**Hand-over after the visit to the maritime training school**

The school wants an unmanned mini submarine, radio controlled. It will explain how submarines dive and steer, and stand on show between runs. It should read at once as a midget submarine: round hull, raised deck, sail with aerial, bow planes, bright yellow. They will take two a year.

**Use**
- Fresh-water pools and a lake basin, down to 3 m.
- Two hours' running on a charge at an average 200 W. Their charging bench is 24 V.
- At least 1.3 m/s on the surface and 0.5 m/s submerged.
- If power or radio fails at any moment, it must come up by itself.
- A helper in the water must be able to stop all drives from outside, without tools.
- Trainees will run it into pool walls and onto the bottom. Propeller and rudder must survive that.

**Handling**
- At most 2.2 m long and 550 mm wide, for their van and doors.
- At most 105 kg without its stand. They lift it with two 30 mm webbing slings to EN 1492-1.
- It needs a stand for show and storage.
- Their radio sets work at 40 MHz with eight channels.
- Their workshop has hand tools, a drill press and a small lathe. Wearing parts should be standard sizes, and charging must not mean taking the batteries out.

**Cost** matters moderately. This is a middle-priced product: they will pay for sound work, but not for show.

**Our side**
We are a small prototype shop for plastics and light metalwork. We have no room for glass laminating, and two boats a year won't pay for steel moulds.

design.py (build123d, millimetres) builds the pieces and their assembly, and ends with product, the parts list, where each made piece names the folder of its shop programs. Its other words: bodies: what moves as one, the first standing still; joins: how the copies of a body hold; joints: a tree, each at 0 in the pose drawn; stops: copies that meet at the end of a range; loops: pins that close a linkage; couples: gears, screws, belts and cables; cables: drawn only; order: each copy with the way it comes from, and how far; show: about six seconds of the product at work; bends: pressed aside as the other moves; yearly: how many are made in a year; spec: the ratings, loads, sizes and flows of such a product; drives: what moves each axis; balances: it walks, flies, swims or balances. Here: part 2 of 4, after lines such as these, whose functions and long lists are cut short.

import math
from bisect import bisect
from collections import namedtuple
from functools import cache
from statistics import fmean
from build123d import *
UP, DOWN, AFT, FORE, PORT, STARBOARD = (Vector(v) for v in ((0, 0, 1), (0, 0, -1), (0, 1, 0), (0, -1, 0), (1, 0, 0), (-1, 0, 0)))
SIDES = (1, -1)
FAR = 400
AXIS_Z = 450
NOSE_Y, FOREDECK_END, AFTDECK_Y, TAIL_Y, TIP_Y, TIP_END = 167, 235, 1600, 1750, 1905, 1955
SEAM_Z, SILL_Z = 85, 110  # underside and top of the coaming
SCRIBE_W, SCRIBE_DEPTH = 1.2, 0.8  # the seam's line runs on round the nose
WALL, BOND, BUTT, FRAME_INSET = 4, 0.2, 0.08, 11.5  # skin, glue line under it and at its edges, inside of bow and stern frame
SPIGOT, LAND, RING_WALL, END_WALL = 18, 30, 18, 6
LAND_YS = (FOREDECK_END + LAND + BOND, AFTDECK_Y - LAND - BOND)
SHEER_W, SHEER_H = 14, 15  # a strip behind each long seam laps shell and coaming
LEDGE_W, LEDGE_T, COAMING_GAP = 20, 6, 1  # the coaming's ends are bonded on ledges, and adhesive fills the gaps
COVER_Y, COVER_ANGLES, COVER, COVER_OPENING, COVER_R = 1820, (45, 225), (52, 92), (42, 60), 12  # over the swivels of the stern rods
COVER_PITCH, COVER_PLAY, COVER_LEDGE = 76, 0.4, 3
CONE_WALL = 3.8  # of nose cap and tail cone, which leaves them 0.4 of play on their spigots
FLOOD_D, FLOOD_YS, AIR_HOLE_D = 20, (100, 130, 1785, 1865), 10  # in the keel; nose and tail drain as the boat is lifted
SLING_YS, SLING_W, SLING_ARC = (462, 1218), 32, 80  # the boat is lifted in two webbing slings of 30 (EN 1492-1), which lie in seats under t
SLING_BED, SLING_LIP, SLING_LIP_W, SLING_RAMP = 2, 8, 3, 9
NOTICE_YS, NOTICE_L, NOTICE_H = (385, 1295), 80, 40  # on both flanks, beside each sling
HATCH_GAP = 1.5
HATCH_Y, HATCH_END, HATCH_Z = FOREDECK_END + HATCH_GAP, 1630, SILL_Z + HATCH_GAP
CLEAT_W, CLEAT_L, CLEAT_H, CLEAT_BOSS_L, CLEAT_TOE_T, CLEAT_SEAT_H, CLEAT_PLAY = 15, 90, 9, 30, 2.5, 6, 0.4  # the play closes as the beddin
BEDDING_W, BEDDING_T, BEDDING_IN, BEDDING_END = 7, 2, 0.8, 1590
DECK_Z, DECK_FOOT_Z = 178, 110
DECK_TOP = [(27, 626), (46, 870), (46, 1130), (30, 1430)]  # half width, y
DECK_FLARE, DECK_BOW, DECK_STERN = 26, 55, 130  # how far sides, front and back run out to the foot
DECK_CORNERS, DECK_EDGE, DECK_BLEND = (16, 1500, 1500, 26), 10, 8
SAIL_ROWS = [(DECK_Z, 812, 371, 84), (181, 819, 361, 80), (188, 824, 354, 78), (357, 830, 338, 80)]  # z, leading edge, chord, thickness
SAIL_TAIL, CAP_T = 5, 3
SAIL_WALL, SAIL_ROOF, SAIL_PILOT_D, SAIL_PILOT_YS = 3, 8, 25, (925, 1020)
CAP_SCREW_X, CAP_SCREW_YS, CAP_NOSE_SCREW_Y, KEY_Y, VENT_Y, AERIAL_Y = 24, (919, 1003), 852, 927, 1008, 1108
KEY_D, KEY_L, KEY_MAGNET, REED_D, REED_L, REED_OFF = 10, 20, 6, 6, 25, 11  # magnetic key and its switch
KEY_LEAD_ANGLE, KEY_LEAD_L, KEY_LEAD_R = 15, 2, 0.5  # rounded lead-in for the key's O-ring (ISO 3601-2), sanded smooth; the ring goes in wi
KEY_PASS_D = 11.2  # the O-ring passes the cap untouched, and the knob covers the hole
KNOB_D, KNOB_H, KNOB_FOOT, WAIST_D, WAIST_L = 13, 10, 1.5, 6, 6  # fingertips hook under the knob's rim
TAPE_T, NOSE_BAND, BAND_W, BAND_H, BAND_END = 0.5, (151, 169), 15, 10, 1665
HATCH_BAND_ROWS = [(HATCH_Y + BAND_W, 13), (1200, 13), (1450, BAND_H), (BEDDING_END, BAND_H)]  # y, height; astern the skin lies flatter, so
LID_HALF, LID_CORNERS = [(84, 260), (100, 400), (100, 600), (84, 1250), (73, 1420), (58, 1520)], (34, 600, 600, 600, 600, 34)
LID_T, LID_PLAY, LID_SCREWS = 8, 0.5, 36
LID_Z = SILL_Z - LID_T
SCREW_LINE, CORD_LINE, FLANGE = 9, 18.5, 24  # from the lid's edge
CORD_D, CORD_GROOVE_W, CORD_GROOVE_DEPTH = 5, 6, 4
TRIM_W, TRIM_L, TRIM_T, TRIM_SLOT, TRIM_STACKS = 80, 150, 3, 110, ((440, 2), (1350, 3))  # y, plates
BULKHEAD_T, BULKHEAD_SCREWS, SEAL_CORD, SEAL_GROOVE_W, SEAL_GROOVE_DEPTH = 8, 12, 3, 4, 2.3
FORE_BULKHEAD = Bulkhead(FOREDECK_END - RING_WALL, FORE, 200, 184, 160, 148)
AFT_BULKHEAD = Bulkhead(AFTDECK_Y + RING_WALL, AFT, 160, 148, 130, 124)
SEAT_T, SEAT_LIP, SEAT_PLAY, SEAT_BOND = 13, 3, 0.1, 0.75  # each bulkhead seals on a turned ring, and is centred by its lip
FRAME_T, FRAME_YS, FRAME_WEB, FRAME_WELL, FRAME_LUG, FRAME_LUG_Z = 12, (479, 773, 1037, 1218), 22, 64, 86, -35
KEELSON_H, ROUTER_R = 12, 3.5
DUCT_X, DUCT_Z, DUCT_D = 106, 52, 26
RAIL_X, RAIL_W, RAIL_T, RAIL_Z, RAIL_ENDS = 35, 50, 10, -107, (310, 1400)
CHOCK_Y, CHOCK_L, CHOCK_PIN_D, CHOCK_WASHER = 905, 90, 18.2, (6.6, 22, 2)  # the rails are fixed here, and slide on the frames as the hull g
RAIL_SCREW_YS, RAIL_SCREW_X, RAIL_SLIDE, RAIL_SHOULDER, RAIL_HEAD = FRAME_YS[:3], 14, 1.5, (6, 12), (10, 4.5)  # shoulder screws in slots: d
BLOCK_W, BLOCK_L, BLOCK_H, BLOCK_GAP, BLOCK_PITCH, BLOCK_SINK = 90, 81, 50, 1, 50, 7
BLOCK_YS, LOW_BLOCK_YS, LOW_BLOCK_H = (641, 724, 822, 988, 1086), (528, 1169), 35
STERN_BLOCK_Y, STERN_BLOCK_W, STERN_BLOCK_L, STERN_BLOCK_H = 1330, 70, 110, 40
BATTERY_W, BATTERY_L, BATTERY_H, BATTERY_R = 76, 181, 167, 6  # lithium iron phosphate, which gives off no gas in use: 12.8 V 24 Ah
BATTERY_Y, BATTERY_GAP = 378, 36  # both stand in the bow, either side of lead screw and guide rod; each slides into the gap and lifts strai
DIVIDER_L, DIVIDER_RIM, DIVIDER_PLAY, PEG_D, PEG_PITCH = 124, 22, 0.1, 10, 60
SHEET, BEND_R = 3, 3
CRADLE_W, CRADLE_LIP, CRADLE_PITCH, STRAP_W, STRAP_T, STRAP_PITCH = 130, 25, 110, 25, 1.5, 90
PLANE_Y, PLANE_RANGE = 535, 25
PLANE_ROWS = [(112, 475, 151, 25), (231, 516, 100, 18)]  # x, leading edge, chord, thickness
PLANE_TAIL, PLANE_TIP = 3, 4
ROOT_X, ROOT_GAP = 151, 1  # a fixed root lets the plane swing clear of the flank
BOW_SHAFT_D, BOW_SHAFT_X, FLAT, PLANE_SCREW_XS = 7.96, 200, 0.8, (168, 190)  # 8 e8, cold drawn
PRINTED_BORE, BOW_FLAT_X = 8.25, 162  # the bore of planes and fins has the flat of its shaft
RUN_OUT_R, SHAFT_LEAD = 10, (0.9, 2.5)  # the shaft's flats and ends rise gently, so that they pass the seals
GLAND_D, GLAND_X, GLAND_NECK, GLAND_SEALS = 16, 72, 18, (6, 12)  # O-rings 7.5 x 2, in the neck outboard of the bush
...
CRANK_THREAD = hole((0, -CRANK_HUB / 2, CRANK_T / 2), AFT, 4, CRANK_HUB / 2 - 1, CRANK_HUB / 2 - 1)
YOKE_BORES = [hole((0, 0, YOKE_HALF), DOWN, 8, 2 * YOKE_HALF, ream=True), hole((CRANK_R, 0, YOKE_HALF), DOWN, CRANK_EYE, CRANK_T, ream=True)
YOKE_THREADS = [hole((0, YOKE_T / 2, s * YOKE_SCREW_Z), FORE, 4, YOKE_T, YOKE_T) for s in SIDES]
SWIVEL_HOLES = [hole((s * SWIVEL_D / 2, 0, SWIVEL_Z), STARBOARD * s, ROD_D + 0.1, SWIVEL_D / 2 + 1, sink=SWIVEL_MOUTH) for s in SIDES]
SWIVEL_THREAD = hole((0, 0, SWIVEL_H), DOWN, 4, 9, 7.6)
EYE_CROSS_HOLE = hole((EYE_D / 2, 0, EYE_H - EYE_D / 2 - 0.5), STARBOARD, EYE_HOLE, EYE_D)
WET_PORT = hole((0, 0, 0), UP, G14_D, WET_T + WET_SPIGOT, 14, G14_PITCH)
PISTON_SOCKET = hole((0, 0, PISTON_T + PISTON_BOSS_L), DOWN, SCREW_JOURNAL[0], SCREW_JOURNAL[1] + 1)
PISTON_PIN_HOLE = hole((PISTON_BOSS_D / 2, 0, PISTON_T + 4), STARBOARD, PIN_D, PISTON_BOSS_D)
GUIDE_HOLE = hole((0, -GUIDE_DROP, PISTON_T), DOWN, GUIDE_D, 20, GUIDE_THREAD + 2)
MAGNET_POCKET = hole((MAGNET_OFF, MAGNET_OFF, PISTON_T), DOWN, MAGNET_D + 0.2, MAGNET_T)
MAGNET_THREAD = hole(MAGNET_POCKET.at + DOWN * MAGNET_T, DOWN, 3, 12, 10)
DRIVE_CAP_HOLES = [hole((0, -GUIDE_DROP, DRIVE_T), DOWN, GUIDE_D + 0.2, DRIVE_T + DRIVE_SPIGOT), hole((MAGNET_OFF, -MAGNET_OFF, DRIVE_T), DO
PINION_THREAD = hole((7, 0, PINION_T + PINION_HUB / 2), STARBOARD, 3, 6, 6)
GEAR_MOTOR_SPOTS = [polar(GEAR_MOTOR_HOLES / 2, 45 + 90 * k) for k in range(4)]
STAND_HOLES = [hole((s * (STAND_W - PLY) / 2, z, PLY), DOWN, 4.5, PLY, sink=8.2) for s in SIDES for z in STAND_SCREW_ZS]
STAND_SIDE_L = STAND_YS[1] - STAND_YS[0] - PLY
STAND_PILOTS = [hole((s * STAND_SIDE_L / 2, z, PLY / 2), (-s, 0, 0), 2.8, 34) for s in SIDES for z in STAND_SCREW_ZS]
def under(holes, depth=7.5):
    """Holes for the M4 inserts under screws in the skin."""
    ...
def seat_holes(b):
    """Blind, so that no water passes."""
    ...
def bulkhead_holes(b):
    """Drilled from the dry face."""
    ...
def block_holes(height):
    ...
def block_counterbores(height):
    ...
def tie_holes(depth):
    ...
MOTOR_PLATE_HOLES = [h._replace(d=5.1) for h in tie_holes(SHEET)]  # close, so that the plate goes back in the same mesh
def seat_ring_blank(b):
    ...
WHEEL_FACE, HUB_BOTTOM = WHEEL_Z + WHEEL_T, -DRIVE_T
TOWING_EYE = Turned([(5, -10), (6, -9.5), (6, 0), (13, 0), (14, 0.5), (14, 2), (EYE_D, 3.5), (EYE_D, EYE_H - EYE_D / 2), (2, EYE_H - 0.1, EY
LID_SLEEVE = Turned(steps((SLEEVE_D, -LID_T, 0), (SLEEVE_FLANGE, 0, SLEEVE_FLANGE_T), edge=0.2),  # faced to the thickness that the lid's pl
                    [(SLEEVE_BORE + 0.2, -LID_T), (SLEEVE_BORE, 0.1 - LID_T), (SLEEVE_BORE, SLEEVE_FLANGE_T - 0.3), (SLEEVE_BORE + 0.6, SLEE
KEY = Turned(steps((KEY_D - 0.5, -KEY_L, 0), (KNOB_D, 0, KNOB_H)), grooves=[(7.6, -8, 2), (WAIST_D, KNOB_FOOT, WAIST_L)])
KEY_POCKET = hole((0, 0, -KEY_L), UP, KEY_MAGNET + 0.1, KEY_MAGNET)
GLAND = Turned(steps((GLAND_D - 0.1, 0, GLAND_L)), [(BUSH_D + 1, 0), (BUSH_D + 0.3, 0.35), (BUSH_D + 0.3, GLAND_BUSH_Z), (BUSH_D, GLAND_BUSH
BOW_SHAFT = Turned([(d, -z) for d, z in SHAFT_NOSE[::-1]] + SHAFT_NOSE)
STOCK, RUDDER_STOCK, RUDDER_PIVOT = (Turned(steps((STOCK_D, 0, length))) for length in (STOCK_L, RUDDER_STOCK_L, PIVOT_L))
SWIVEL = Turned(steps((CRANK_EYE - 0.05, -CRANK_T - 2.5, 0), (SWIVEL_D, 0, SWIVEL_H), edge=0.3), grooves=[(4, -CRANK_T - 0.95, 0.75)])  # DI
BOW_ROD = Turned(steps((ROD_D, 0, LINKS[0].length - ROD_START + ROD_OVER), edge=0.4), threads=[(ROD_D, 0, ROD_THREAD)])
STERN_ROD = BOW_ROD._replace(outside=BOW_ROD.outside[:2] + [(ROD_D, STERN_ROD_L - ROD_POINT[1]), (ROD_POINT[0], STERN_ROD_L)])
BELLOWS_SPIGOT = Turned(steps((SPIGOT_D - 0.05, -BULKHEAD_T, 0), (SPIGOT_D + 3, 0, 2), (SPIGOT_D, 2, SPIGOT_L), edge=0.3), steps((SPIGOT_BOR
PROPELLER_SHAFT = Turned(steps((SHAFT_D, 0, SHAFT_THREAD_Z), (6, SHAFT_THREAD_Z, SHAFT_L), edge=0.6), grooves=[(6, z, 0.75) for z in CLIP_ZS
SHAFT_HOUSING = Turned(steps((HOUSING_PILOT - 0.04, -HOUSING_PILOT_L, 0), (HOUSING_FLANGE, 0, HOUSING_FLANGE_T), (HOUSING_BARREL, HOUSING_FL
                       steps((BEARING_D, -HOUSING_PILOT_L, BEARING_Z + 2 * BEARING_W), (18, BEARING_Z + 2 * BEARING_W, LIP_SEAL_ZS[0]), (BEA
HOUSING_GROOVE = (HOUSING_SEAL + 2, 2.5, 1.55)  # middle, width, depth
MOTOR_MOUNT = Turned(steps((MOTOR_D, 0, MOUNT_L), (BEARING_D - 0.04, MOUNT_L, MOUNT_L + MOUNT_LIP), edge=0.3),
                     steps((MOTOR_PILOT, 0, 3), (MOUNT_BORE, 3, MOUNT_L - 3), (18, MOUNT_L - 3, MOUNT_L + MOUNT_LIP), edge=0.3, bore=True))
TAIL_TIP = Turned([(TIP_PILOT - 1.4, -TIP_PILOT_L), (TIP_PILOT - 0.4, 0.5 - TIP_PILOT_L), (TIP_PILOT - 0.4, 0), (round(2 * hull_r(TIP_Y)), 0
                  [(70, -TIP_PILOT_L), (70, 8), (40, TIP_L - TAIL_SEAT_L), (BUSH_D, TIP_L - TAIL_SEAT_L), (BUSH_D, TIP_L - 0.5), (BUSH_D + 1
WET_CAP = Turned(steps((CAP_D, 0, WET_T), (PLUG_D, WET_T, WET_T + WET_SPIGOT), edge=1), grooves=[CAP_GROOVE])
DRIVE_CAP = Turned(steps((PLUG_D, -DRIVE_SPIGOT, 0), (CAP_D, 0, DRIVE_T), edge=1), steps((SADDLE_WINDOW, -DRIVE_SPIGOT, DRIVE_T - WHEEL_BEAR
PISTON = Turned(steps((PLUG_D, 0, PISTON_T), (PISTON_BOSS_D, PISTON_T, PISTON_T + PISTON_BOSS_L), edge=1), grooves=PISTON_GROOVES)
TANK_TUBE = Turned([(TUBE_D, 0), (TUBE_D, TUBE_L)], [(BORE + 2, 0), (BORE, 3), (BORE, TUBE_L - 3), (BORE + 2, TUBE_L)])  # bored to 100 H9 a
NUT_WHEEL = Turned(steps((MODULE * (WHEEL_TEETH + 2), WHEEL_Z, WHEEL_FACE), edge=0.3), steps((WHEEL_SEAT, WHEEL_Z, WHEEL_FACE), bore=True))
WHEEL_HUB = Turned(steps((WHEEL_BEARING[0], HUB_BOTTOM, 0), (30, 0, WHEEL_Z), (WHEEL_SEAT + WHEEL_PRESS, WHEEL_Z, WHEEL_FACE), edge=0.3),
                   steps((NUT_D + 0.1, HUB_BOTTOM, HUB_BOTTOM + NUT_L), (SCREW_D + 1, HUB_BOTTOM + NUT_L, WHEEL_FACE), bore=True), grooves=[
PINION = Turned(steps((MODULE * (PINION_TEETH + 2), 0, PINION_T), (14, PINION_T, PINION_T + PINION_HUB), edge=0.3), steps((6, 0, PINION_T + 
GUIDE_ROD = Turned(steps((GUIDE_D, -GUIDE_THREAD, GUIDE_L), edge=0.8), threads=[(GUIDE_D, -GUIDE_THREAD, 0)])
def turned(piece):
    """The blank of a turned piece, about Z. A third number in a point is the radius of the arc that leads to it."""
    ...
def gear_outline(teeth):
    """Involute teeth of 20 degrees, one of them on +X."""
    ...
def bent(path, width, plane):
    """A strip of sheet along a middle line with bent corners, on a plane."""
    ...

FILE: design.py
def make_coaming():
    with BuildPart() as part:
        add(hull_body())
        add(slab(FOREDECK_END + COAMING_GAP, AFTDECK_Y - COAMING_GAP, SEAM_Z, SILL_Z), mode=Mode.INTERSECT)
        with BuildSketch(Plane.XY.offset(LID_Z)):
            add(lid_outline(-LID_PLAY))
        extrude(amount=2 * LID_T, mode=Mode.SUBTRACT)
        with BuildSketch(Plane.XY.offset(LID_Z - CORD_GROOVE_DEPTH)):
            add(lid_outline(CORD_LINE - CORD_GROOVE_W / 2))
            add(lid_outline(CORD_LINE + CORD_GROOVE_W / 2), mode=Mode.SUBTRACT)
        extrude(amount=2 * CORD_GROOVE_DEPTH, mode=Mode.SUBTRACT)
        with BuildSketch():
            add(lid_outline(FLANGE))
        extrude(amount=FAR, mode=Mode.SUBTRACT)
        drill(LID_INSERT_HOLES + GLAND_NOTCHES + COAMING_DOWEL_HOLES)
    return part.part


def end_frame(y0, y1, deck, b):
    """What bow and stern frame share: a land for the shells, a piece of deck, a ledge for the coaming, and a wall with a recess for the seat ring."""
    inward = -b.outward.Y
    wall = slab(b.y, b.y + inward * RING_WALL)
    ledge = slab(b.y, b.y + inward * (RING_WALL + LEDGE_W), SEAM_Z - LEDGE_T)
    with BuildPart() as part:
        add(hull_body(WALL + BOND) & slab(y0, y1))
        add(hull_body(FRAME_INSET) - wall - ledge, mode=Mode.SUBTRACT)
        add(slab(FOREDECK_END, AFTDECK_Y, SEAM_Z), mode=Mode.SUBTRACT)
        add((hull_body() & slab(*deck, SEAM_Z)) - hull_body(FRAME_INSET - 2))
        drill([hole((0, b.y, 0), -b.outward, d, depth) for d, depth in ((b.opening, RING_WALL + 1), (b.d + 2 * (SEAT_LIP + SEAT_BOND), SEAT_T + BOND))])
    return part.part


def seat_ring(b):
    with BuildPart() as part:
        add(turned(seat_ring_blank(b)))
        drill(seat_holes(b))
    return part.part


def make_forward_seat_ring():
    return seat_ring(FORE_BULKHEAD)


def make_aft_seat_ring():
    return seat_ring(AFT_BULKHEAD)


def make_bow_frame():
    with BuildPart() as part:
        add(end_frame(NOSE_Y - SPIGOT, FOREDECK_END + LAND, (NOSE_Y, FOREDECK_END), FORE_BULKHEAD))
        drill(under(NOSE_HOLES, 9))
        drill([hole((s * 30, FORE_BULKHEAD.y, SILL_Z + 7), AFT, AIR_HOLE_D, RING_WALL + 1) for s in SIDES])  # air from the nose leaves under the hatch
    return part.part


def make_stern_frame():
    screw = HATCH_HOLES[1]
    with BuildPart() as part:
        add(end_frame(AFTDECK_Y - LAND, TAIL_Y + SPIGOT, (AFTDECK_Y, TAIL_Y), AFT_BULKHEAD))
        add(slab(AFTDECK_Y, HATCH_END + HATCH_GAP, SILL_Z), mode=Mode.SUBTRACT)
        add(rod(screw.at + screw.along * (WALL + 0.4), screw.along, 12, 8))
        drill(under(TAIL_HOLES + [screw] + SKEG_SHELL_HOLES[0] + SKEG_SHELL_HOLES[1], 9))
        drill([hole((s * 12, HATCH_END - 5, SILL_Z), DOWN, 8, 8) for s in SIDES])  # the room under the hatch floods from the tail
    return part.part


def make_nose_cap():
    with BuildPart() as part:
        add(hull_end(0, NOSE_Y))
        add((hull_end(-1, NOSE_Y + 1, -1) & slab(0, NOSE_BAND[0] + 2, SEAM_Z - SCRIBE_W / 2, SEAM_Z + SCRIBE_W / 2)) - hull_end(0, NOSE_Y + 2, SCRIBE_DEPTH), mode=Mode.SUBTRACT)
        add(hull_end(0, NOSE_Y + 1, CONE_WALL), mode=Mode.SUBTRACT)
        eye = EYE_HOLE_IN_NOSE
        add(rod(eye.at + eye.along * 2, eye.along, 20, 11))
        add(rod(eye.at, -eye.along, 15, 2), mode=Mode.SUBTRACT)
        drill(NOSE_HOLES + FLOOD_HOLES[:2] + [eye])
    return part.part


def cover_prism(size, grow=0):
    """From the axis up through the tail's skin."""
    with BuildPart() as part:
        with BuildSketch(Plane((0, COVER_Y, 0))):
            RectangleRounded(size[0] + 2 * grow, size[1] + 2 * grow, COVER_R + grow)
        extrude(amount=FAR)
    return part.part


def yoke_stops(swing):
    """Two lugs on a fin's boss, in the yoke's frame; the yoke's flanks come to lie flat on them."""
    angle = math.radians(swing + STOP_OVER)
    flank = [(x, (YOKE_T / 2 + x * math.sin(angle)) / math.cos(angle)) for x in LUG_XS]
    with BuildPart() as part:
        add(block((-YOKE_BACK, LUG_XS[1]), (-LUG_HALF, LUG_HALF), (-BOSS_R - LUG_BASE, -BOSS_R)))
        with BuildSketch(Plane.XY.offset(-BOSS_R)):
            Polygon(*flank, *[(x, LUG_HALF) for x in LUG_XS[::-1]], align=None)
            mirror(about=Plane.XZ)
        extrude(amount=LUG_H, dir=UP)
    return part.part


def make_tail_cone():
    ledge = (cover_prism(COVER, COVER_LEDGE) & hull_end(TAIL_Y, TIP_Y, WALL / 2)) - hull_end(TAIL_Y, TIP_Y, CONE_WALL + COVER_LEDGE)
    rebate = cover_prism(COVER, COVER_PLAY) - hull_end(TAIL_Y, TIP_Y, CONE_WALL)
    with BuildPart() as part:
        add(hull_end(TAIL_Y, TIP_Y))
        add(hull_end(TAIL_Y - 1, TIP_Y - END_WALL, CONE_WALL), mode=Mode.SUBTRACT)
        for fin in FINS:
            boss = Solid.make_cone(BOSS_DS[0] / 2, BOSS_DS[1] / 2, 70, Plane(fin * Pos(0, 0, BOSS_R)))
            add(boss & hull_end(TAIL_Y, TIP_Y, WALL / 2))
        add([yoke * yoke_stops(swing) for yoke, swing in zip(YOKES, (STERN_RANGE, RUDDER_RANGE))])
        add([cover * ledge for cover in COVERS])
        add([rod(h.at + h.along * (WALL + 1), h.along, 12, 7) for h in COVER_SCREW_HOLES])
        for cut in (rebate, cover_prism(COVER_OPENING) - rod((0, TAIL_Y, 0), AFT, 2 * (BOSS_R + 2 * LUG_BASE), FAR)):
            add([cover * cut for cover in COVERS], mode=Mode.SUBTRACT)
        drill([hole(point(fin, 0, 0, BOSS_R), way(fin, 0, 0, 1), BUSH_D + BUSH_GLUE, FAR) for fin in FINS])
        drill([hole((0, TIP_Y, 0), FORE, TIP_PILOT, END_WALL + 1)] + [hole(point(TIP, *h.at), FORE, 4.5, END_WALL + 1) for h in TIP_HOLES])
        drill([hole(point(s, 0, 0, 30), k.head, SWIVEL_D + 1, FAR) for s, k in zip(SWIVELS[1:], LINKS[1:])])  # for the swivels, and the key that sets the rods
        drill(TAIL_HOLES + FLOOD_HOLES[2:] + under(COVER_SCREW_HOLES, 9))
    return part.part


def make_tail_cover():
    with BuildPart() as part:
        add(hull_end(TAIL_Y, TIP_Y))
        add(cover_prism(COVER), mode=Mode.INTERSECT)
        add(hull_end(TAIL_Y, TIP_Y, CONE_WALL), mode=Mode.SUBTRACT)
        drill(COVER_HOLES)
    return part.part


def make_skeg():
    y0, y1 = SKEG_FOOT_YS
    with BuildPart() as part:
        with BuildSketch(Plane((0, (y0 + y1) / 2, 0))):
            RectangleRounded(SKEG_FOOT_W, y1 - y0, SKEG_FOOT_W / 4)
        extrude(amount=-FAR)
        add(hull_body(-0.1 - SKEG_FOOT_T), mode=Mode.INTERSECT)
        loft([Plane((0, y, -r), AFT, UP) * foil(chord, thick, FIN_TAIL) for r, y, chord, thick in SKEG_ROWS])
        add(hull_body(-0.1), mode=Mode.SUBTRACT)
        add(rod((0, y1 - 10, 0), AFT, 2 * (round(hull_r(TAIL_Y)) + FIN_GAP), FAR), mode=Mode.SUBTRACT)  # the tail slides off over it
        drill(SKEG_HOLES)
    return part.part


def sling_seat(y):
    """A bed between two lips, across the keel."""
    r, groove = round(hull_r(y)), SLING_W / 2
    end = groove + SLING_LIP_W + SLING_RAMP
    half = [(SLING_BED, groove), (SLING_LIP, groove), (SLING_LIP, groove + SLING_LIP_W), (SLING_BED, end), (-WALL, end)]
    with BuildPart() as part:
        with BuildSketch(Plane((0, y, 0), radial(180 - SLING_ARC / 2), radial(90 - SLING_ARC / 2))):
            Polygon(*[(r + h, v) for h, v in half], *[(r + h, -v) for h, v in half[::-1]], align=None)
        revolve(axis=Axis.Y, revolution_arc=SLING_ARC)
        add(hull_body(-0.1), mode=Mode.SUBTRACT)
    return part.part


def make_forward_sling_seat():
    return sling_seat(SLING_YS[0])


def make_aft_sling_seat():
    return sling_seat(SLING_YS[1])


def keel_z(y):
    return -hull_x(y, FRAME_T / 2, WALL + BOND)


def make_keelson():
    y0, y1 = LAND_YS
    stations = [y0 + (y1 - y0) * k / 24 for k in range(25)]
    with BuildPart() as part:
        with BuildSketch(Plane.YZ):
            with BuildLine():
                low, high = (Spline(*[(y, keel_z(y) + rise) for y in stations]) for rise in (0, KEELSON_H))
                Line(low @ 0, high @ 0)
                Line(low @ 1, high @ 1)
            make_face()
        extrude(amount=FRAME_T / 2, both=True)
    return part.part


def make_chock():
    half, top = RAIL_X + RAIL_W / 2, RAIL_Z - RAIL_T
    with BuildPart() as part:
        add(block((-half, half), (CHOCK_Y - CHOCK_L / 2, CHOCK_Y + CHOCK_L / 2), (-FAR, top)))
        add(hull_body(WALL + BOND), mode=Mode.INTERSECT)
        add(block((-FRAME_T / 2 - BOND, FRAME_T / 2 + BOND), LAND_YS, (-FAR, keel_z(CHOCK_Y) + KEELSON_H + ROUTER_R)), mode=Mode.SUBTRACT)
        add([rod(h.at, DOWN, CHOCK_PIN_D, RAIL_T) for h in CHOCK_HOLES])
        chamfer(part.edges().group_by(Axis.Z)[-1], 0.8)
        drill(CHOCK_HOLES)
    return part.part


def ring_frame(k):
    y = FRAME_YS[k]
    r = min(hull_r(y + s * FRAME_T / 2, WALL + BOND) for s in SIDES)
    with BuildPart() as part:
        with BuildSketch() as room:
            Circle(r - FRAME_WEB)
            with Locations((0, FRAME_LUG_Z)):
                Rectangle(FAR, FAR, align=(Align.CENTER, Align.MIN), mode=Mode.SUBTRACT)
            fillet(room.vertices(), 2 * ROUTER_R)
            with Locations((0, RAIL_Z - RAIL_T)):
                RectangleRounded(2 * FRAME_WELL, FAR, ROUTER_R, align=(Align.CENTER, Align.MIN))
                Rectangle(FAR, FAR, align=(Align.CENTER, Align.MAX), mode=Mode.SUBTRACT)
            with Locations((0, FRAME_LUG_Z - 10)):
                Rectangle(2 * FRAME_LUG, FAR, align=(Align.CENTER, Align.MIN))
        with BuildSketch(Plane.XZ.offset(-y)):
            Circle(r)
            add(room.sketch_local, mode=Mode.SUBTRACT)
            with Locations((0, SEAM_Z)):
                Rectangle(FAR, FAR, align=(Align.CENTER, Align.MIN), mode=Mode.SUBTRACT)
            with Locations((0, keel_z(y) + KEELSON_H + ROUTER_R)):
                RectangleRounded(FRAME_T + BOND, FAR, ROUTER_R, align=(Align.CENTER, Align.MAX), mode=Mode.SUBTRACT)
            with Locations(*[(s * (sheer_x(y) - ROUTER_R + FAR / 2), SEAM_Z - SHEER_H) for s in SIDES]):
                RectangleRounded(FAR, FAR, ROUTER_R, align=(Align.CENTER, Align.MIN), mode=Mode.SUBTRACT)
            with Locations((DUCT_X, DUCT_Z), (-DUCT_X, DUCT_Z)):
                Circle(DUCT_D / 2, mode=Mode.SUBTRACT)
        web = part.pending_faces[-1]
        part.pending_faces.clear()
        extrude(web, FRAME_T / 2, both=True)
        if FRAME_HOLES[k]:
            drill(FRAME_HOLES[k] + FOOT_HOLES * (k == 0))
    return part.part


def make_first_frame():
    return ring_frame(0)


def make_second_frame():
    return ring_frame(1)


def make_third_frame():
    return ring_frame(2)


def make_fourth_frame():
    return ring_frame(3)


def bulkhead(b):
    with BuildPart() as part:
        Cylinder((b.d - SEAT_PLAY) / 2, BULKHEAD_T, align=(Align.CENTER, Align.CENTER, Align.MIN))
        with BuildSketch():
            Circle((b.seal + SEAL_CORD + SEAL_GROOVE_W) / 2)
            Circle((b.seal + SEAL_CORD - SEAL_GROOVE_W) / 2, mode=Mode.SUBTRACT)
        extrude(amount=SEAL_GROOVE_DEPTH, mode=Mode.SUBTRACT)
        drill(bulkhead_holes(b))
        if b is AFT_BULKHEAD:
            drill([hole((0, 0, 0), UP, HOUSING_PILOT, BULKHEAD_T, sink=HOUSING_PILOT + 1)])
    return part.part


def make_forward_bulkhead():
    return bulkhead(FORE_BULKHEAD)


def make_aft_bulkhead():
    return bulkhead(AFT_BULKHEAD)


def make_lid():
    with BuildPart() as part:
        with BuildSketch(Plane.XY.offset(LID_Z)):
            add(lid_outline())
        extrude(amount=LID_T)
        drill(LID_HOLES + LID_PORTS + [SERVICE_PORT])
    return part.part


def make_lid_sleeve():
    return turned(LID_SLEEVE)


def make_trim_plate():
    with BuildPart() as part:
        with BuildSketch():
            RectangleRounded(TRIM_W, TRIM_L, 8)
            SlotOverall(TRIM_SLOT, 6.6, rotation=90, mode=Mode.SUBTRACT)
        extrude(amount=TRIM_T)
    return part.part


def make_towing_eye():
    with BuildPart() as part:
        add(turned(TOWING_EYE))
        drill([EYE_CROSS_HOLE])
    return part.part


# ---- Hatch and sail

@cache
def hatch_body(inset=0):
    """The top of the hull with the raised deck, solid."""
    rise = DECK_Z - DECK_FOOT_Z

    def plan(z):
        side, bow, stern = (run * (DECK_Z - z) / rise - inset * math.hypot(run, rise) / rise for run in (DECK_FLARE, DECK_BOW, DECK_STERN))
        half = [(x + side, y + dy) for (x, y), dy in zip(DECK_TOP, (-bow, 0, 0, stern))]
        return Plane.XY.offset(z) * rounded(half, (DECK_CORNERS[0] - inset, *DECK_CORNERS[1:3], DECK_CORNERS[3] + side))

    with BuildPart() as deck:
        loft([plan(DECK_FOOT_Z), plan(DECK_Z - inset)], ruled=True)
        fillet(deck.faces().sort_by(Axis.Z)[-1].edges(), DECK_EDGE - inset)
    with BuildPart() as body:
        add(hull_body(inset) & slab(HATCH_Y - LAND, HATCH_END + LAND, SEAM_Z))
        add(deck.part)
        crown = next(face for face in body.faces() if face.inner_wires())
        fillet(crown.inner_wires()[0].edges(), DECK_BLEND + inset)
    return body.part


def make_hatch():
    with BuildPart() as part:
        add(hatch_body())
        add(slab(HATCH_Y, HATCH_END, HATCH_Z), mode=Mode.INTERSECT)
        add(hatch_body(WALL), mode=Mode.SUBTRACT)
        drill(HATCH_HOLES + HATCH_SIDE_HOLES + SAIL_PILOT_HOLES)
    return part.part


def make_hatch_post():
    with BuildPart() as part:
        add(hull_body(WALL + 0.3))
        add(block((-18, 18), (FOREDECK_END + BOND, LID_HALF[0][1] - 3), (SILL_Z, FAR)), mode=Mode.INTERSECT)
        drill(under(HATCH_HOLES[:1], 10))
    return part.part


def cleat(kind):
    """Two toes, and between them a boss that slopes as the hatch does."""
    tap = cleat_thread(kind)
    with BuildPart() as part:
        with BuildSketch():
            SlotOverall(CLEAT_L, CLEAT_W, 90)
        extrude(amount=CLEAT_TOE_T)
        with BuildSketch():
            Rectangle(CLEAT_W, CLEAT_BOSS_L)
        extrude(amount=CLEAT_H)
        split(bisect_by=Plane(tap.at, z_dir=tap.along))
        drill(CLEAT_HOLES + [tap])
    return part.part


def make_forward_cleat():
    return cleat("Forward")


def make_middle_cleat():
    return cleat("Middle")


def make_aft_cleat():
    return cleat("Aft")


def make_hatch_bedding():
    stations = [HATCH_Y + (BEDDING_END - HATCH_Y) * k / 30 for k in range(31)]
    with BuildPart() as part:
        with BuildSketch():
            with BuildLine():
                outer, inner = (Spline(*[(hull_x(y, SILL_Z) - inset, y) for y in stations]) for inset in (BEDDING_IN, BEDDING_IN + BEDDING_W))
                Line(outer @ 0, inner @ 0)
                Line(outer @ 1, inner @ 1)
            make_face()
        extrude(amount=BEDDING_T / 2, both=True)
    return part.part


def band(region, holes=()):
    """Tape as it lies on the hull."""
    with BuildPart() as part:
        add(hull_body(-0.1 - TAPE_T) & region)
        add(hull_body(-0.1), mode=Mode.SUBTRACT)
        if holes:
            drill([hole(h.at, h.along, 10, 2) for h in holes], above=2)
    return part.part


def make_nose_band():
    return band(slab(*NOSE_BAND))


def make_hatch_band():
    with BuildPart() as bare:
        with BuildSketch(Plane((0, 0, HATCH_Z), AFT, PORT)):
            Polygon(*HATCH_BAND_ROWS, (BEDDING_END, FAR), (HATCH_Y + BAND_W, FAR), align=None)
        extrude(amount=FAR, both=True)
    return band(slab(HATCH_Y, HATCH_END, HATCH_Z) - bare.part, HATCH_HOLES + HATCH_SIDE_HOLES)


def notice(y):
    """A printed label on the port flank."""
    return band(block((0, FAR), (y - NOTICE_L / 2, y + NOTICE_L / 2), (-NOTICE_H / 2, NOTICE_H / 2)))


def make_sill_band():
    return band(slab(FOREDECK_END - BAND_W, BAND_END, SILL_Z - BAND_H) - slab(FOREDECK_END, HATCH_END + HATCH_GAP, SILL_Z))


def sail_section(z, y, chord, thick, tail=SAIL_TAIL):
    return Plane((0, y, z), AFT, UP) * foil(chord, thick, tail)

def make_sail():
    _, y, chord, thick = SAIL_ROWS[-1]
    mouth = KEY_D / 2 + KEY_LEAD_L * math.tan(math.radians(KEY_LEAD_ANGLE))
    room = [sail_section(z, y + SAIL_WALL, chord - 8 * SAIL_WALL, thick - 2 * SAIL_WALL - 2) for z in (DECK_Z + SAIL_WALL, SAIL_TOP - SAIL_ROOF)]
    with BuildPart() as part:
        loft([sail_section(*row) for row in SAIL_ROWS[:3]])
        loft([sail_section(*row) for row in SAIL_ROWS[2:]])
        loft(room, mode=Mode.SUBTRACT)
        add([rod(h.at + UP, DOWN, h.d - 0.6, WALL + 1) for h in SAIL_PILOT_HOLES])
        add(block((-8, 8), (KEY_Y - 8, KEY_Y + REED_OFF + 6), (SAIL_TOP - 1, SAIL_TOP - REED_L - 3)))
        drill([hole(h.at + UP * SAIL_WALL, DOWN, h.d - 6, 12) for h in SAIL_PILOT_HOLES])
        drill([hole(h.at + DOWN * CAP_T, DOWN, 4, SAIL_ROOF + 1) for h in CAP_HOLES])
        drill([hole((0, y, SAIL_TOP), DOWN, d, depth) for y, d, depth in ((KEY_Y, KEY_D, FAR / 10), (KEY_Y + REED_OFF, REED_D + 0.4, REED_L), (KEY_Y + REED_OFF, 4, FAR / 10), (VENT_Y, 24, SAIL_ROOF + 1), (AERIAL_Y, 16, SAIL_ROOF + 1))])
        with BuildSketch(Plane((0, KEY_Y, SAIL_TOP), PORT, FORE)):
            with BuildLine():
                lead_in = FilletPolyline((KEY_D / 2, -2 * KEY_LEAD_L), (KEY_D / 2, -KEY_LEAD_L), (mouth, 0), (KNOB_D / 2, 0), radius=KEY_LEAD_R)
                Polyline(lead_in @ 1, (0, 1), (0, -2 * KEY_LEAD_L), lead_in @ 0)
            make_face()
        revolve(axis=Axis((0, KEY_Y, 0), UP), mode=Mode.SUBTRACT)
    return part.part


def make_sail_cap():
    with BuildPart() as part:
        extrude(sail_section(*SAIL_ROWS[-1]), CAP_T, UP)
        drill(CAP_HOLES + [hole((0, y, SAIL_TOP + CAP_T), DOWN, d, CAP_T) for y, d in ((KEY_Y, KEY_PASS_D), (VENT_Y, 6), (AERIAL_Y, 6.4))])
    return part.part


def make_key():
    with BuildPart() as part:
        add(turned(KEY))
        drill([KEY_POCKET])
    return part.part


# ---- Planes, fins and links

def plane_section(x, inset=0):
    (x0, *root), (x1, *tip) = PLANE_ROWS
    y, chord, thick = (a + (b - a) * (x - x0) / (x1 - x0) for a, b in zip(root, tip))
    return Plane((x, y + inset - PLANE_Y, 0), AFT, PORT) * foil(chord - 2 * inset, thick - 2 * inset, PLANE_TAIL - inset / 4)


def bow_plane(side):
    tip = PLANE_ROWS[1][0]
    with BuildPart() as part:
        loft([plane_section(ROOT_X + ROOT_GAP), plane_section(tip - PLANE_TIP)])
        loft([plane_section(tip - PLANE_TIP + PLANE_TIP * math.sin(a), PLANE_TIP * (1 - math.cos(a))) for a in map(math.radians, (0, 25, 50, 75))])
        drill([hole((ROOT_X + ROOT_GAP, 0, 0), PORT, PRINTED_BORE, BOW_SHAFT_X - ROOT_X - ROOT_GAP, sink=9.5)])
        add(block((BOW_FLAT_X + 1, BOW_SHAFT_X), (-4, 4), (FLAT - PRINTED_BORE / 2, -5)))
        drill(PLANE_INSERT_HOLES, above=5)
        if side < 0:
            mirror(about=Plane.YZ, mode=Mode.REPLACE)
    return part.part


def make_port_bow_plane():
    return bow_plane(1)


def make_starboard_bow_plane():
    return bow_plane(-1)


def plane_root(side):
    with BuildPart() as part:
        loft([Pos(0, PLANE_Y, SEAM_Z) * plane_section(x) for x in (PLANE_ROWS[0][0], ROOT_X)])
        add(hull_body(-0.1), mode=Mode.SUBTRACT)
        add(rod((0, PLANE_Y, SEAM_Z), PORT, GLAND_D + 0.25, FAR), mode=Mode.SUBTRACT)
        if side < 0:
            mirror(about=Plane.YZ, mode=Mode.REPLACE)
    return part.part


def make_port_plane_root():
    return plane_root(1)


def make_starboard_plane_root():
    return plane_root(-1)


def flat(d, z0, z1, side=1, depth=FLAT):
    """Cuts a flat on a shaft along Z, on its +X or -X side."""
    add(block((side * (d / 2 - depth), side * d), (-d, d), (z0, z1)), mode=Mode.SUBTRACT)


BOW_SHAFT_FLATS = [(CRANK_X - 1, GLAND_X + 1, 1)] + [(*sorted((s * BOW_FLAT_X, s * (BOW_SHAFT_X + 1))), -1) for s in SIDES]


def make_bow_shaft():
    with BuildPart() as part:
        add(turned(BOW_SHAFT))
        for z0, z1, side in BOW_SHAFT_FLATS:
            with BuildSketch(Plane.XZ):
                with Locations((side * (BOW_SHAFT_D / 2 - FLAT + RUN_OUT_R), (z0 + z1) / 2)):
                    SlotCenterToCenter(z1 - z0, 2 * RUN_OUT_R, rotation=90)
            extrude(amount=BOW_SHAFT_D, both=True, mode=Mode.SUBTRACT)
    return part.part


def make_gland():
    return turned(GLAND)


def make_crank():
    with BuildPart() as part:
        with BuildSketch():
            crown = (CRANK_HUB - CRANK_TIP) / 2
            Polygon((-crown, -crown), (crown, -crown), (CRANK_R, 0), *STOP_PIN_SPOTS, align=None)
            offset(amount=CRANK_TIP / 2)
        extrude(amount=CRANK_T)
        drill(CRANK_HOLES + [CRANK_THREAD])
    return part.part


def make_yoke():
    ear, (inner, outer) = CRANK_R + CRANK_TIP / 2, YOKE_BRIDGE
    with BuildPart() as part:
        with BuildSketch(Plane.XZ) as outline:
            Polygon((-YOKE_BACK, -YOKE_HALF), (outer, -YOKE_HALF), (outer, YOKE_HALF - CRANK_T), (ear, YOKE_HALF - CRANK_T), (ear, YOKE_HALF), (-YOKE_BACK, YOKE_HALF),
                    (-YOKE_BACK, YOKE_SLOT), (inner, YOKE_SLOT), (inner, -YOKE_SLOT), (-YOKE_BACK, -YOKE_SLOT), align=None)
            fillet([v for v in outline.vertices() if abs(v.X - inner) < 0.01], ROUTER_R)
            fillet(outline.vertices().sort_by_distance((outer, YOKE_HALF - CRANK_T, 0))[0], ROUTER_R)
        extrude(amount=YOKE_T / 2, both=True)
        drill(YOKE_BORES + YOKE_THREADS)
    return part.part


def tail_fin(y, rows, stock_end):
    """About its stock, with X aft."""
    with BuildPart() as part:
        loft([Pos(-nose, 0, z) * foil(chord, thick, FIN_TAIL) for z, nose, chord, thick in rows])
        add(place((0, y, 0), UP, AFT).inverse() * hull_end(TAIL_Y, TIP_Y + 10, -FIN_GAP), mode=Mode.SUBTRACT)
        add(rod((0, 0, 0), UP, PRINTED_BORE, stock_end) - block((FLAT - PRINTED_BORE / 2, -9), (-9, 9), (stock_end - STOCK_FLAT + 1, FAR)), mode=Mode.SUBTRACT)
    return part.part


def make_stern_plane():
    return tail_fin(STERN_Y, STERN_ROWS, STOCK_STARTS[0] + STOCK_L)


def make_rudder():
    return tail_fin(RUDDER_Y, RUDDER_ROWS, STOCK_STARTS[1] + RUDDER_STOCK_L)


RUDDER_PIVOT_FLATS = [(-1, STOCK_FLAT, -1)]
STOCK_FLATS, RUDDER_STOCK_FLATS = (RUDDER_PIVOT_FLATS + [(length - STOCK_FLAT, length + 1, -1)] for length in (STOCK_L, RUDDER_STOCK_L))


def stock(blank, flats):
    with BuildPart() as part:
        add(turned(blank))
        for row in flats:
            flat(STOCK_D, *row)
    return part.part


def make_stock():
    return stock(STOCK, STOCK_FLATS)


def make_rudder_stock():
    return stock(RUDDER_STOCK, RUDDER_STOCK_FLATS)


def make_rudder_pivot():
    return stock(RUDDER_PIVOT, RUDDER_PIVOT_FLATS)


def make_swivel():
    with BuildPart() as part:
        add(turned(SWIVEL))
        for h in SWIVEL_HOLES + [SWIVEL_THREAD]:
            drill([h])
    return part.part


def make_bow_rod():
    return turned(BOW_ROD)


def make_stern_rod():
    return turned(STERN_ROD)


def make_bellows_spigot():
    return turned(BELLOWS_SPIGOT)


BRACKET_PATH = [(-BRACKET_TOE, -SHEET / 2), (BRACKET_REACH - SHEET / 2, -SHEET / 2), (BRACKET_REACH - SHEET / 2, -BRACKET_FOOT)]


def make_servo_bracket():
    with BuildPart() as part:
        add(bent(BRACKET_PATH, BRACKET_W, Plane.XZ))
        with Locations((SERVO_OFF, 0, 0)):
            Box(SERVO_L + 0.6, SERVO_W + 0.6, 4 * SHEET, mode=Mode.SUBTRACT)
        drill(SERVO_HOLE_LIST + [hole((BRACKET_REACH, s * BRACKET_HOLES[0], -BRACKET_HOLES[1]), STARBOARD, 4.5, SHEET) for s in SIDES])
    return part.part


def make_servo_plate():
    with BuildPart() as part:
        with BuildSketch():
            with Locations((-SERVO_PLATE_TOE, 0)):
                Rectangle(SERVO_PLATE_TOE + BRACKET_REACH, SERVO_PLATE_W, align=(Align.MIN, Align.CENTER))
            with Locations((SERVO_OFF, 0)):
                RectangleRounded(SERVO_L + 0.6, SERVO_W + 0.6, 2.3, mode=Mode.SUBTRACT)
        extrude(amount=-SERVO_PLATE_T)
        drill(SERVO_PLATE_HOLES + SERVO_PLATE_THREADS)
    return part.part


# ---- Propeller drive and guard ring

def make_propeller_shaft():
    with BuildPart() as part:
        add(turned(PROPELLER_SHAFT))
        flat(SHAFT_D, -1, SHAFT_FLAT)
        drill([PIN_HOLE])
    return part.part


def make_shaft_housing():
    middle, width, depth = HOUSING_GROOVE
    with BuildPart() as part:
        add(turned(SHAFT_HOUSING))
        with BuildSketch():
            Circle((middle + width) / 2)
            Circle((middle - width) / 2, mode=Mode.SUBTRACT)
        extrude(amount=depth, mode=Mode.SUBTRACT)
        drill(HOUSING_HOLES)
    return part.part


def make_motor_mount():
    with BuildPart() as part:
        add(turned(MOTOR_MOUNT))
        drill(MOUNT_THREADS + MOUNT_HOLES + MOUNT_KEY_HOLES)
        drill(MOUNT_COUNTERBORES)
    return part.part


def blade_rise(r, y):
    """The pitch surface of the blade on +X."""
    return HUB_L / 2 + y * PITCH / (2 * math.pi * r)


def blade_section(r, half, height):
    edge = BLADE_EDGE * math.hypot(1, PITCH / (2 * math.pi * r))
    faces = [Edge.make_three_point_arc(*[(r, y, blade_rise(r, y) + s * h / 2) for y, h in ((-half, edge), (0, height), (half, edge))]) for s in SIDES]
    return Face(Wire([faces[0], Edge.make_line(faces[0] @ 1, faces[1] @ 1), faces[1], Edge.make_line(faces[1] @ 0, faces[0] @ 0)]))


def propeller_casting():
    with BuildPart() as blade:
        loft([blade_section(*row) for row in BLADE_ROWS])
    with BuildPart() as part:
        Cylinder(HUB_D / 2, HUB_L, rotation=(0, 0, 180), align=(Align.CENTER, Align.CENTER, Align.MIN))
        with PolarLocations(0, BLADES):
            add(blade.part)
        fillet([edge for root in part.faces().filter_by(GeomType.CYLINDER)[0].inner_wires() for edge in root.edges()], BLADE_ROOT)
        with BuildSketch(Plane.XZ):
            SlotCenterToCenter(2 * PIN_Z - 0.2, PIN_D + 0.2, rotation=90)
        extrude(amount=HUB_D / 2 - 3, both=True, mode=Mode.SUBTRACT)
    return part.part


PROPELLER_BORE = hole((0, 0, HUB_L), DOWN, 8.02, HUB_L, ream=True)


def make_propeller():
    with BuildPart() as part:
        add(propeller_casting())
        drill([PROPELLER_BORE])
    return part.part


def make_tail_tip():
    with BuildPart() as part:
        add(turned(TAIL_TIP))
        drill(TIP_HOLES)
    return part.part


def make_guard_ring_half():
    with BuildPart() as part:
        with BuildSketch(Plane.XZ):
            with Locations((RING_R, 0)):
                Circle(RING_TUBE / 2)
                Circle(RING_TUBE / 2 - RING_TUBE_WALL, mode=Mode.SUBTRACT)
        revolve(axis=Axis.Z, revolution_arc=180)
        drill([RING_DRAIN])
    return part.part


@cache
def strut_cut():
    """The strut's length from the ring's tube to the tail tip, and the mitre at which it lies on the tip."""
    (d0, z0), (d1, z1, radius) = TAIL_TIP.outside[-2:]
    flank = RadiusArc((d0 / 2, z0), (d1 / 2, z1), -radius, mode=Mode.PRIVATE).edge()
    ring, down = Vector(RING_R, RING_Y - TIP_Y), -polar(1, 90 - STRUT_RAKE)
    foot = flank.intersect(Edge.make_line(ring, ring + down * FAR))[0].center()
    return (foot - ring).length - RING_TUBE / 2 - 0.2, (flank.arc_center - foot).get_angle(down)


def make_strut():
    length, mitre = strut_cut()
    with BuildPart() as part:
        Cylinder(STRUT_D / 2, 2 * length, align=(Align.CENTER, Align.CENTER, Align.MIN))
        split(bisect_by=Plane((0, 0, length), z_dir=radial(mitre)), keep=Keep.BOTTOM)
    return part.part


# ---- Tanks

def make_tank_tube():
    return turned(TANK_TUBE)


def make_wet_cap():
    with BuildPart() as part:
        add(turned(WET_CAP))
        Box(CAP_W, CAP_W, FAR, mode=Mode.INTERSECT)
        drill(tie_holes(WET_T) + [WET_PORT])
    return part.part


def make_drive_cap():
    with BuildPart() as part:
        add(turned(DRIVE_CAP))
        Box(CAP_W, CAP_W, FAR, mode=Mode.INTERSECT)
        drill(tie_holes(DRIVE_T) + DRIVE_CAP_HOLES)
    return part.part


def make_piston():
    with BuildPart() as part:
        add(turned(PISTON))
        drill([PISTON_SOCKET, GUIDE_HOLE, MAGNET_POCKET])
        drill([PISTON_PIN_HOLE, MAGNET_THREAD])
    return part.part


GUIDE_FLATS = [(GUIDE_L - 8, GUIDE_L + 1, s) for s in SIDES]  # for a spanner of 7


def make_guide_rod():
    with BuildPart() as part:
        add(turned(GUIDE_ROD))
        for row in GUIDE_FLATS:
            flat(GUIDE_D, *row, GUIDE_FLAT)
    return part.part


def gear(blank, teeth, z0, z1):
    with BuildPart() as part:
        add(turned(blank))
        with BuildSketch(Plane.XY.offset(z0)):
            Circle(MODULE * teeth)
            add(gear_outline(teeth), mode=Mode.SUBTRACT)
        extrude(amount=z1 - z0, mode=Mode.SUBTRACT)
    return part.part


def make_wheel_hub():
    return turned(WHEEL_HUB)


def make_nut_wheel():
    return gear(NUT_WHEEL, WHEEL_TEETH, WHEEL_Z, WHEEL_FACE)


def make_pinion():
    with BuildPart() as part:
        add(gear(PINION, PINION_TEETH, 0, PINION_T))
        drill([PINION_THREAD])
    return part.part


def make_motor_plate():
    with BuildPart() as part:
        with BuildSketch():
            RectangleRounded(PLATE_W, PLATE_W, PLATE_W / 2 - TIE)
            for d, spots in ((SCREW_D + 6, [(0, 0)]), (12.2, [(0, GEAR_CENTRES)]), (3.4, [p + AFT * GEAR_CENTRES for p in GEAR_MOTOR_SPOTS])):
                with Locations(*spots):
                    Circle(d / 2, mode=Mode.SUBTRACT)
            with Locations((0, -GUIDE_DROP)):
                SlotOverall(64, 2 * GUIDE_D, mode=Mode.SUBTRACT)
        extrude(amount=SHEET)
        drill(MOTOR_PLATE_HOLES)
    return part.part


SADDLE_PATH = [(RAIL_Z + SHEET / 2, SHEET + SADDLE_FLANGE), (RAIL_Z + SHEET / 2, SHEET / 2), (SADDLE_TOP - SHEET / 2, SHEET / 2), (SADDLE_TOP - SHEET / 2, -SADDLE_FLANGE)]


def make_saddle():
    with BuildPart() as part:
        add(bent(SADDLE_PATH, CAP_W, Plane.YZ))
        with BuildSketch():
            Circle(SADDLE_WINDOW / 2)
            with Locations(*[(h.at.X, h.at.Y) for h in DRIVE_CAP_HOLES]):
                Circle(GUIDE_D / 2 + 1.5)
            with Locations((0, -74)):
                SlotOverall(76, 24)
        extrude(amount=SHEET, mode=Mode.SUBTRACT)
        drill(tie_holes(SHEET) + SADDLE_TOP_HOLES + [hole(p, FORE, 5.5, SHEET) for p in SADDLE_FOOT_SPOTS])
    return part.part


# ---- Rails, ballast, trays and board

def make_rail():
    with BuildPart() as part:
        add(block((-RAIL_W / 2, RAIL_W / 2), RAIL_ENDS, (-RAIL_T, 0)))
        with BuildSketch():
            with Locations(*[(s * RAIL_SCREW_X, y) for y in RAIL_SCREW_YS for s in SIDES]):
                SlotCenterToCenter(2 * RAIL_SLIDE, RAIL_SHOULDER[0] + 1.5, rotation=90)
        extrude(amount=-RAIL_T, mode=Mode.SUBTRACT)
        drill(RAIL_HOLES)
    return part.part


def ballast_block(height, width=BLOCK_W, length=BLOCK_L):
    with BuildPart() as part:
        add(block((BLOCK_GAP, BLOCK_GAP + width), (-length / 2, length / 2), (0, height)))
        drill(block_holes(height))
        drill(block_counterbores(height))
    return part.part


def make_ballast_block():
    return ballast_block(BLOCK_H)


def make_low_ballast_block():
    return ballast_block(LOW_BLOCK_H)


def make_stern_ballast_block():
    return ballast_block(STERN_BLOCK_H, STERN_BLOCK_W, STERN_BLOCK_L)


CRADLE_HALF = BATTERY_L / 2 + 0.5 + SHEET / 2
CRADLE_PATH = [(-CRADLE_HALF, CRADLE_LIP), (-CRADLE_HALF, SHEET / 2), (CRADLE_HALF, SHEET / 2), (CRADLE_HALF, CRADLE_LIP)]


def make_battery_tray():
    with BuildPart() as part:
        add(bent(CRADLE_PATH, CRADLE_W, Plane.YZ))
        drill(CRADLE_HOLES + PEG_HOLES)
    return part.part


def make_battery_divider():
    """Pegged in the tray; the straps draw both batteries against it. It is open astern, where lead screw and guide rod run in."""
    with BuildPart() as part:
        with BuildSketch(Plane((0, 0, SHEET + BATTERY_H / 2), AFT, PORT)):
            RectangleRounded(DIVIDER_L, BATTERY_H, 3)
            with Locations((DIVIDER_RIM - DIVIDER_L / 2, 0)):
                RectangleRounded(FAR, BATTERY_H - 2 * DIVIDER_RIM, DIVIDER_RIM, align=(Align.MIN, Align.CENTER), mode=Mode.SUBTRACT)
        extrude(amount=BATTERY_GAP / 2 - DIVIDER_PLAY, both=True)
        add([rod(h.at, DOWN, PEG_D, 2 * SHEET) for h in PEG_HOLES])
        chamfer(part.edges().group_by(Axis.Z)[0], 1)
    return part.part


def make_electronics_tray():
    with BuildPart() as part:
        with BuildSketch(Plane((0, TANK_Y, SADDLE_TOP))):
            RectangleRounded(TRAY_W, TRAY_L, 8)
        extrude(amount=TRAY_T)
        drill(MODULE_HOLES + BOARD_HOLES + [hole(p, DOWN, 4, TRAY_T) for p in TRAY_SPOTS])
    return part.part


def make_controller_board():
    with BuildPart() as part:
        with BuildSketch():
            Rectangle(BOARD_W, BOARD_L)
            with GridLocations(BOARD_W - 2 * BOARD_RIM, BOARD_L - 2 * BOARD_RIM, 2, 2):
                Circle(1.6, mode=Mode.SUBTRACT)
        extrude(amount=BOARD_T)
    return part.part


# ---- Stand

def cradle_r(k):
    return round(hull_r(STAND_YS[k]) + PAD_T - 1, 1)


def stand_end(k):
    with BuildPart() as part:
        with BuildSketch():
            Rectangle(STAND_W, STAND_H, align=(Align.CENTER, Align.MIN))
            with Locations((0, AXIS_Z)):
                Circle(cradle_r(k), mode=Mode.SUBTRACT)
        extrude(amount=PLY)
        drill(STAND_HOLES)
    return part.part


def make_forward_stand_end():
    return stand_end(0)


def make_aft_stand_end():
    return stand_end(1)


def make_stand_side():
    with BuildPart() as part:
        with BuildSketch():
            Rectangle(STAND_SIDE_L, STAND_H, align=(Align.CENTER, Align.MIN))
        extrude(amount=PLY)
        drill(STAND_PILOTS)
    return part.part


def make_pad(k):
    with BuildPart() as part:
        with BuildSketch():
            with Locations((0, AXIS_Z)):
                Circle(cradle_r(k))
                Circle(cradle_r(k) - PAD_T, mode=Mode.SUBTRACT)
            Rectangle(STAND_W, STAND_H, align=(Align.CENTER, Align.MIN), mode=Mode.INTERSECT)
        extrude(amount=PLY)
    return part.part


# ---- Bought parts

def lathed(*points):
    """A solid about Z from (diameter, z) all round its section."""
    with BuildPart() as part:
        with BuildSketch(Plane.XZ):
            Polygon(*[(d / 2, z) for d, z in points], align=None)
        revolve(axis=Axis.Z)
    return part.part


def sleeve(bore, d, length, z=0):
    return lathed((bore, z), (d, z), (d, z + length), (bore, z + length))


def hexagon(flats, z0, z1):
    return Solid.extrude(Face(Wire.make_polygon([polar(flats / math.sqrt(3), 60 * k, z0) for k in range(6)])), UP * (z1 - z0))


HEADS = {  # (diameter, z) up the head
    "ISO4762": lambda d: [(size := {3: 5.5, 4: 7, 5: 8.5, 6: 10}[d], 0), (size, 0.9 * d), (0.9 * size, d)],
    "ISO7380": lambda d: [(1.9 * d, 0), (1.9 * d, 0.08 * d), (1.6 * d, 0.35 * d), (0.9 * d, 0.55 * d)],
    "ISO10642": lambda d: [(2.24 * d, 0)],
    "ISO4026": lambda d: [],
    "WOOD": lambda d: [(2 * d, 0)],
}


@cache
def screw(standard, d, length):
    head = HEADS[standard](d)
    neck = -(head[0][0] - d) / 2 if len(head) == 1 else 0
    tip = (0.2 * d, 0.8 * d) if standard == "WOOD" else (0.77 * d, 0.12 * d)
    top = head[-1][1] if head else 0
    with BuildPart() as part:
        add(lathed((0, -length), (tip[0], -length), (d, tip[1] - length), (d, neck), *head, (0, top)))
        add(hexagon((0.6 if head else 0.5) * d, top - 0.4 * d, top), mode=Mode.SUBTRACT)
    return part.part


@cache
def nut(d, flats, height, collar=0):
    with BuildPart() as part:
        add(hexagon(flats, 0, height))
        if collar:
            add(rod((0, 0, height), UP, 0.9 * flats, collar))
        add(rod((0, 0, 0), UP, d, height + collar), mode=Mode.SUBTRACT)
    return part.part


def insert(d, length):
    return sleeve(d, d + 1, length, -length)


def o_ring(bore, cord):
    with BuildPart() as part:
        Torus((bore + cord) / 2, cord / 2)
    return part.part


def clip(bore, d, thick, mouth=0.8):
    with BuildPart() as part:
        add(sleeve(bore, d, thick))
        add(block((0, d), (-mouth * bore / 2, mouth * bore / 2), (0, thick)), mode=Mode.SUBTRACT)
    return part.part


def make_lid_cord():
    line = lid_outline(CORD_LINE).outer_wire()
    with BuildPart() as part:
        sweep(Face(Wire.make_circle(CORD_D / 2, Plane(line @ 0, z_dir=line % 0))), line)
    return part.part

def make_servo():
    with BuildPart() as part:
        with BuildSketch(Plane((SERVO_OFF, 0, -SERVO_BELOW))):
            RectangleRounded(SERVO_L, SERVO_W, 2)
        extrude(amount=SERVO_BELOW + SERVO_ABOVE)
        with BuildSketch(Plane((SERVO_OFF, 0, 0))):
            RectangleRounded(SERVO_HOLES[0] + 7, SERVO_W - 1, 2)
            with GridLocations(*SERVO_HOLES, 2, 2):
                Circle(1.8, mode=Mode.SUBTRACT)
        extrude(amount=SERVO_EAR)
        drill([hole((0, 0, SERVO_ABOVE), DOWN, 6.1, 8)])
    return part.part


def make_servo_output():
    return lathed((0, SERVO_ABOVE - 7.9), (6, SERVO_ABOVE - 7.9), (6, HORN_Z - 2), (3, HORN_Z - 2), (3, HORN_Z - 9), (0, HORN_Z - 9))


def make_horn():
    with BuildPart() as part:
        add(rod((0, 0, HORN_Z), DOWN, 12, 6))
        with BuildSketch(Plane((CRANK_R / 2, 0, HORN_Z))):
            SlotCenterToCenter(CRANK_R, 8)
        extrude(amount=-4.5)
        drill([hole((0, 0, HORN_Z - 6), UP, 6, 4), hole((0, 0, HORN_Z), DOWN, 3.2, 6)] + [hole((r, 0, HORN_Z), DOWN, 3, 6) for r in (STERN_HORN_R, CRANK_R)])
    return part.part


def make_rod_end():
    with BuildPart() as part:
        Cylinder(4.5, EYE_T)
        add([rod((3, 0, 0), PORT, EYE_T - 0.2, 4), rod((7, 0, 0), PORT, ROD_D + 3, EYE_L - 7)])
        drill([hole((0, 0, EYE_T / 2), DOWN, 4.05, EYE_T), hole((EYE_L, 0, 0), STARBOARD, ROD_D, EYE_L - ROD_START + 2)])
    return part.part


def shoulder_screw(thread, shoulder, head):
    """Each is (diameter, length); the shoulder stands on z = 0."""
    top = shoulder[1] + head[1]
    with BuildPart() as part:
        add(lathed((0, -thread[1]), (thread[0], -thread[1]), (thread[0], 0), (shoulder[0], 0), shoulder, (head[0], shoulder[1]), (head[0], top), (0, top)))
        add(hexagon(shoulder[0] / 2, top - head[1] / 2, top), mode=Mode.SUBTRACT)
    return part.part


def make_collar():
    with BuildPart() as part:
        add(sleeve(8, 16, CRANK_T))
        drill([hole((8, 0, CRANK_T / 2), STARBOARD, 4, 6)])
    return part.part


def make_bellows():
    folds = [(20 if k % 2 else 13, SPIGOT_L + 2 + 3.5 * k) for k in range(1, 12)]
    outside = [(SPIGOT_D + 2, 2), (SPIGOT_D + 2, SPIGOT_L + 2), *folds, (BELLOWS_NECK, BELLOWS_L - 8), (BELLOWS_NECK, BELLOWS_L)]
    inside = [(SPIGOT_D - 0.3, 2), (SPIGOT_D - 0.3, SPIGOT_L + 2), *[(d - 2, z) for d, z in folds], (ROD_D - 0.3, BELLOWS_L - 8), (ROD_D - 0.3, BELLOWS_L)]
    return lathed(*outside, *inside[::-1])


def make_motor():
    """Planetary gearbox, motor and encoder; the face is at z = 0."""
    with BuildPart() as part:
        back = -GEARBOX_L - MOTOR_L
        add(lathed((0, back), (36, back), (36, back + 12), (MOTOR_D - 2, back + 12), (MOTOR_D - 2, -GEARBOX_L), (MOTOR_D, -GEARBOX_L), (MOTOR_D, 0), (MOTOR_PILOT - 0.04, 0), (MOTOR_PILOT - 0.04, 2), (0, 2)))
        drill([hole((0, 0, 2), DOWN, MOTOR_SHAFT[0] + 0.1, 22)] + [hole((h.at.X, h.at.Y, 0), DOWN, 5, 10) for h in MOUNT_HOLES], above=0)
    return part.part


def output_shaft(d, length):
    with BuildPart() as part:
        add(rod((0, 0, -14), UP, d, length + 14))
        flat(d, 5, length + 1)
    return part.part


def make_coupling():
    with BuildPart() as part:
        middle = COUPLING_L / 2
        add(lathed((MOTOR_SHAFT[0], 0), (COUPLING_D, 0), (COUPLING_D, middle - 3), (COUPLING_D - 2, middle - 3), (COUPLING_D - 2, middle + 3), (COUPLING_D, middle + 3), (COUPLING_D, COUPLING_L), (SHAFT_D, COUPLING_L), (SHAFT_D, middle), (MOTOR_SHAFT[0], middle)))
        drill([hole((COUPLING_D / 2, 0, z), STARBOARD, 4, COUPLING_D / 2 - 2) for z in COUPLING_SCREWS])
    return part.part


def make_lip_seal():
    return lathed((BEARING_D + 0.1, 0), (BEARING_D + 0.1, BEARING_W), (BEARING_D - 3, BEARING_W), (BEARING_D - 3, 2), (12, 2), (11, 6), (SHAFT_D - 0.3, 5), (9.5, 0))


def make_gear_motor():
    with BuildPart() as part:
        add(lathed((0, -GEAR_MOTOR_L), (GEAR_MOTOR_D - 3, -GEAR_MOTOR_L), (GEAR_MOTOR_D - 3, -24), (GEAR_MOTOR_D, -24), (GEAR_MOTOR_D, 0), (12, 0), (12, SHEET), (0, SHEET)))
        drill([hole((0, 0, SHEET), DOWN, 6.08, SHEET + 14.1)] + [hole(p, DOWN, 3, 7) for p in GEAR_MOTOR_SPOTS], above=0)
    return part.part


def make_lead_screw():
    d, length = SCREW_JOURNAL
    with BuildPart() as part:
        add(lathed((0, -length), (d - 0.04, -length), (d - 0.04, 0), (SCREW_D, 0), (SCREW_D, SCREW_L - 1.5), (SCREW_D - 3, SCREW_L), (0, SCREW_L)))
        drill([PISTON_PIN_HOLE._replace(at=PISTON_PIN_HOLE.at - PISTON_SOCKET.at)])
    return part.part
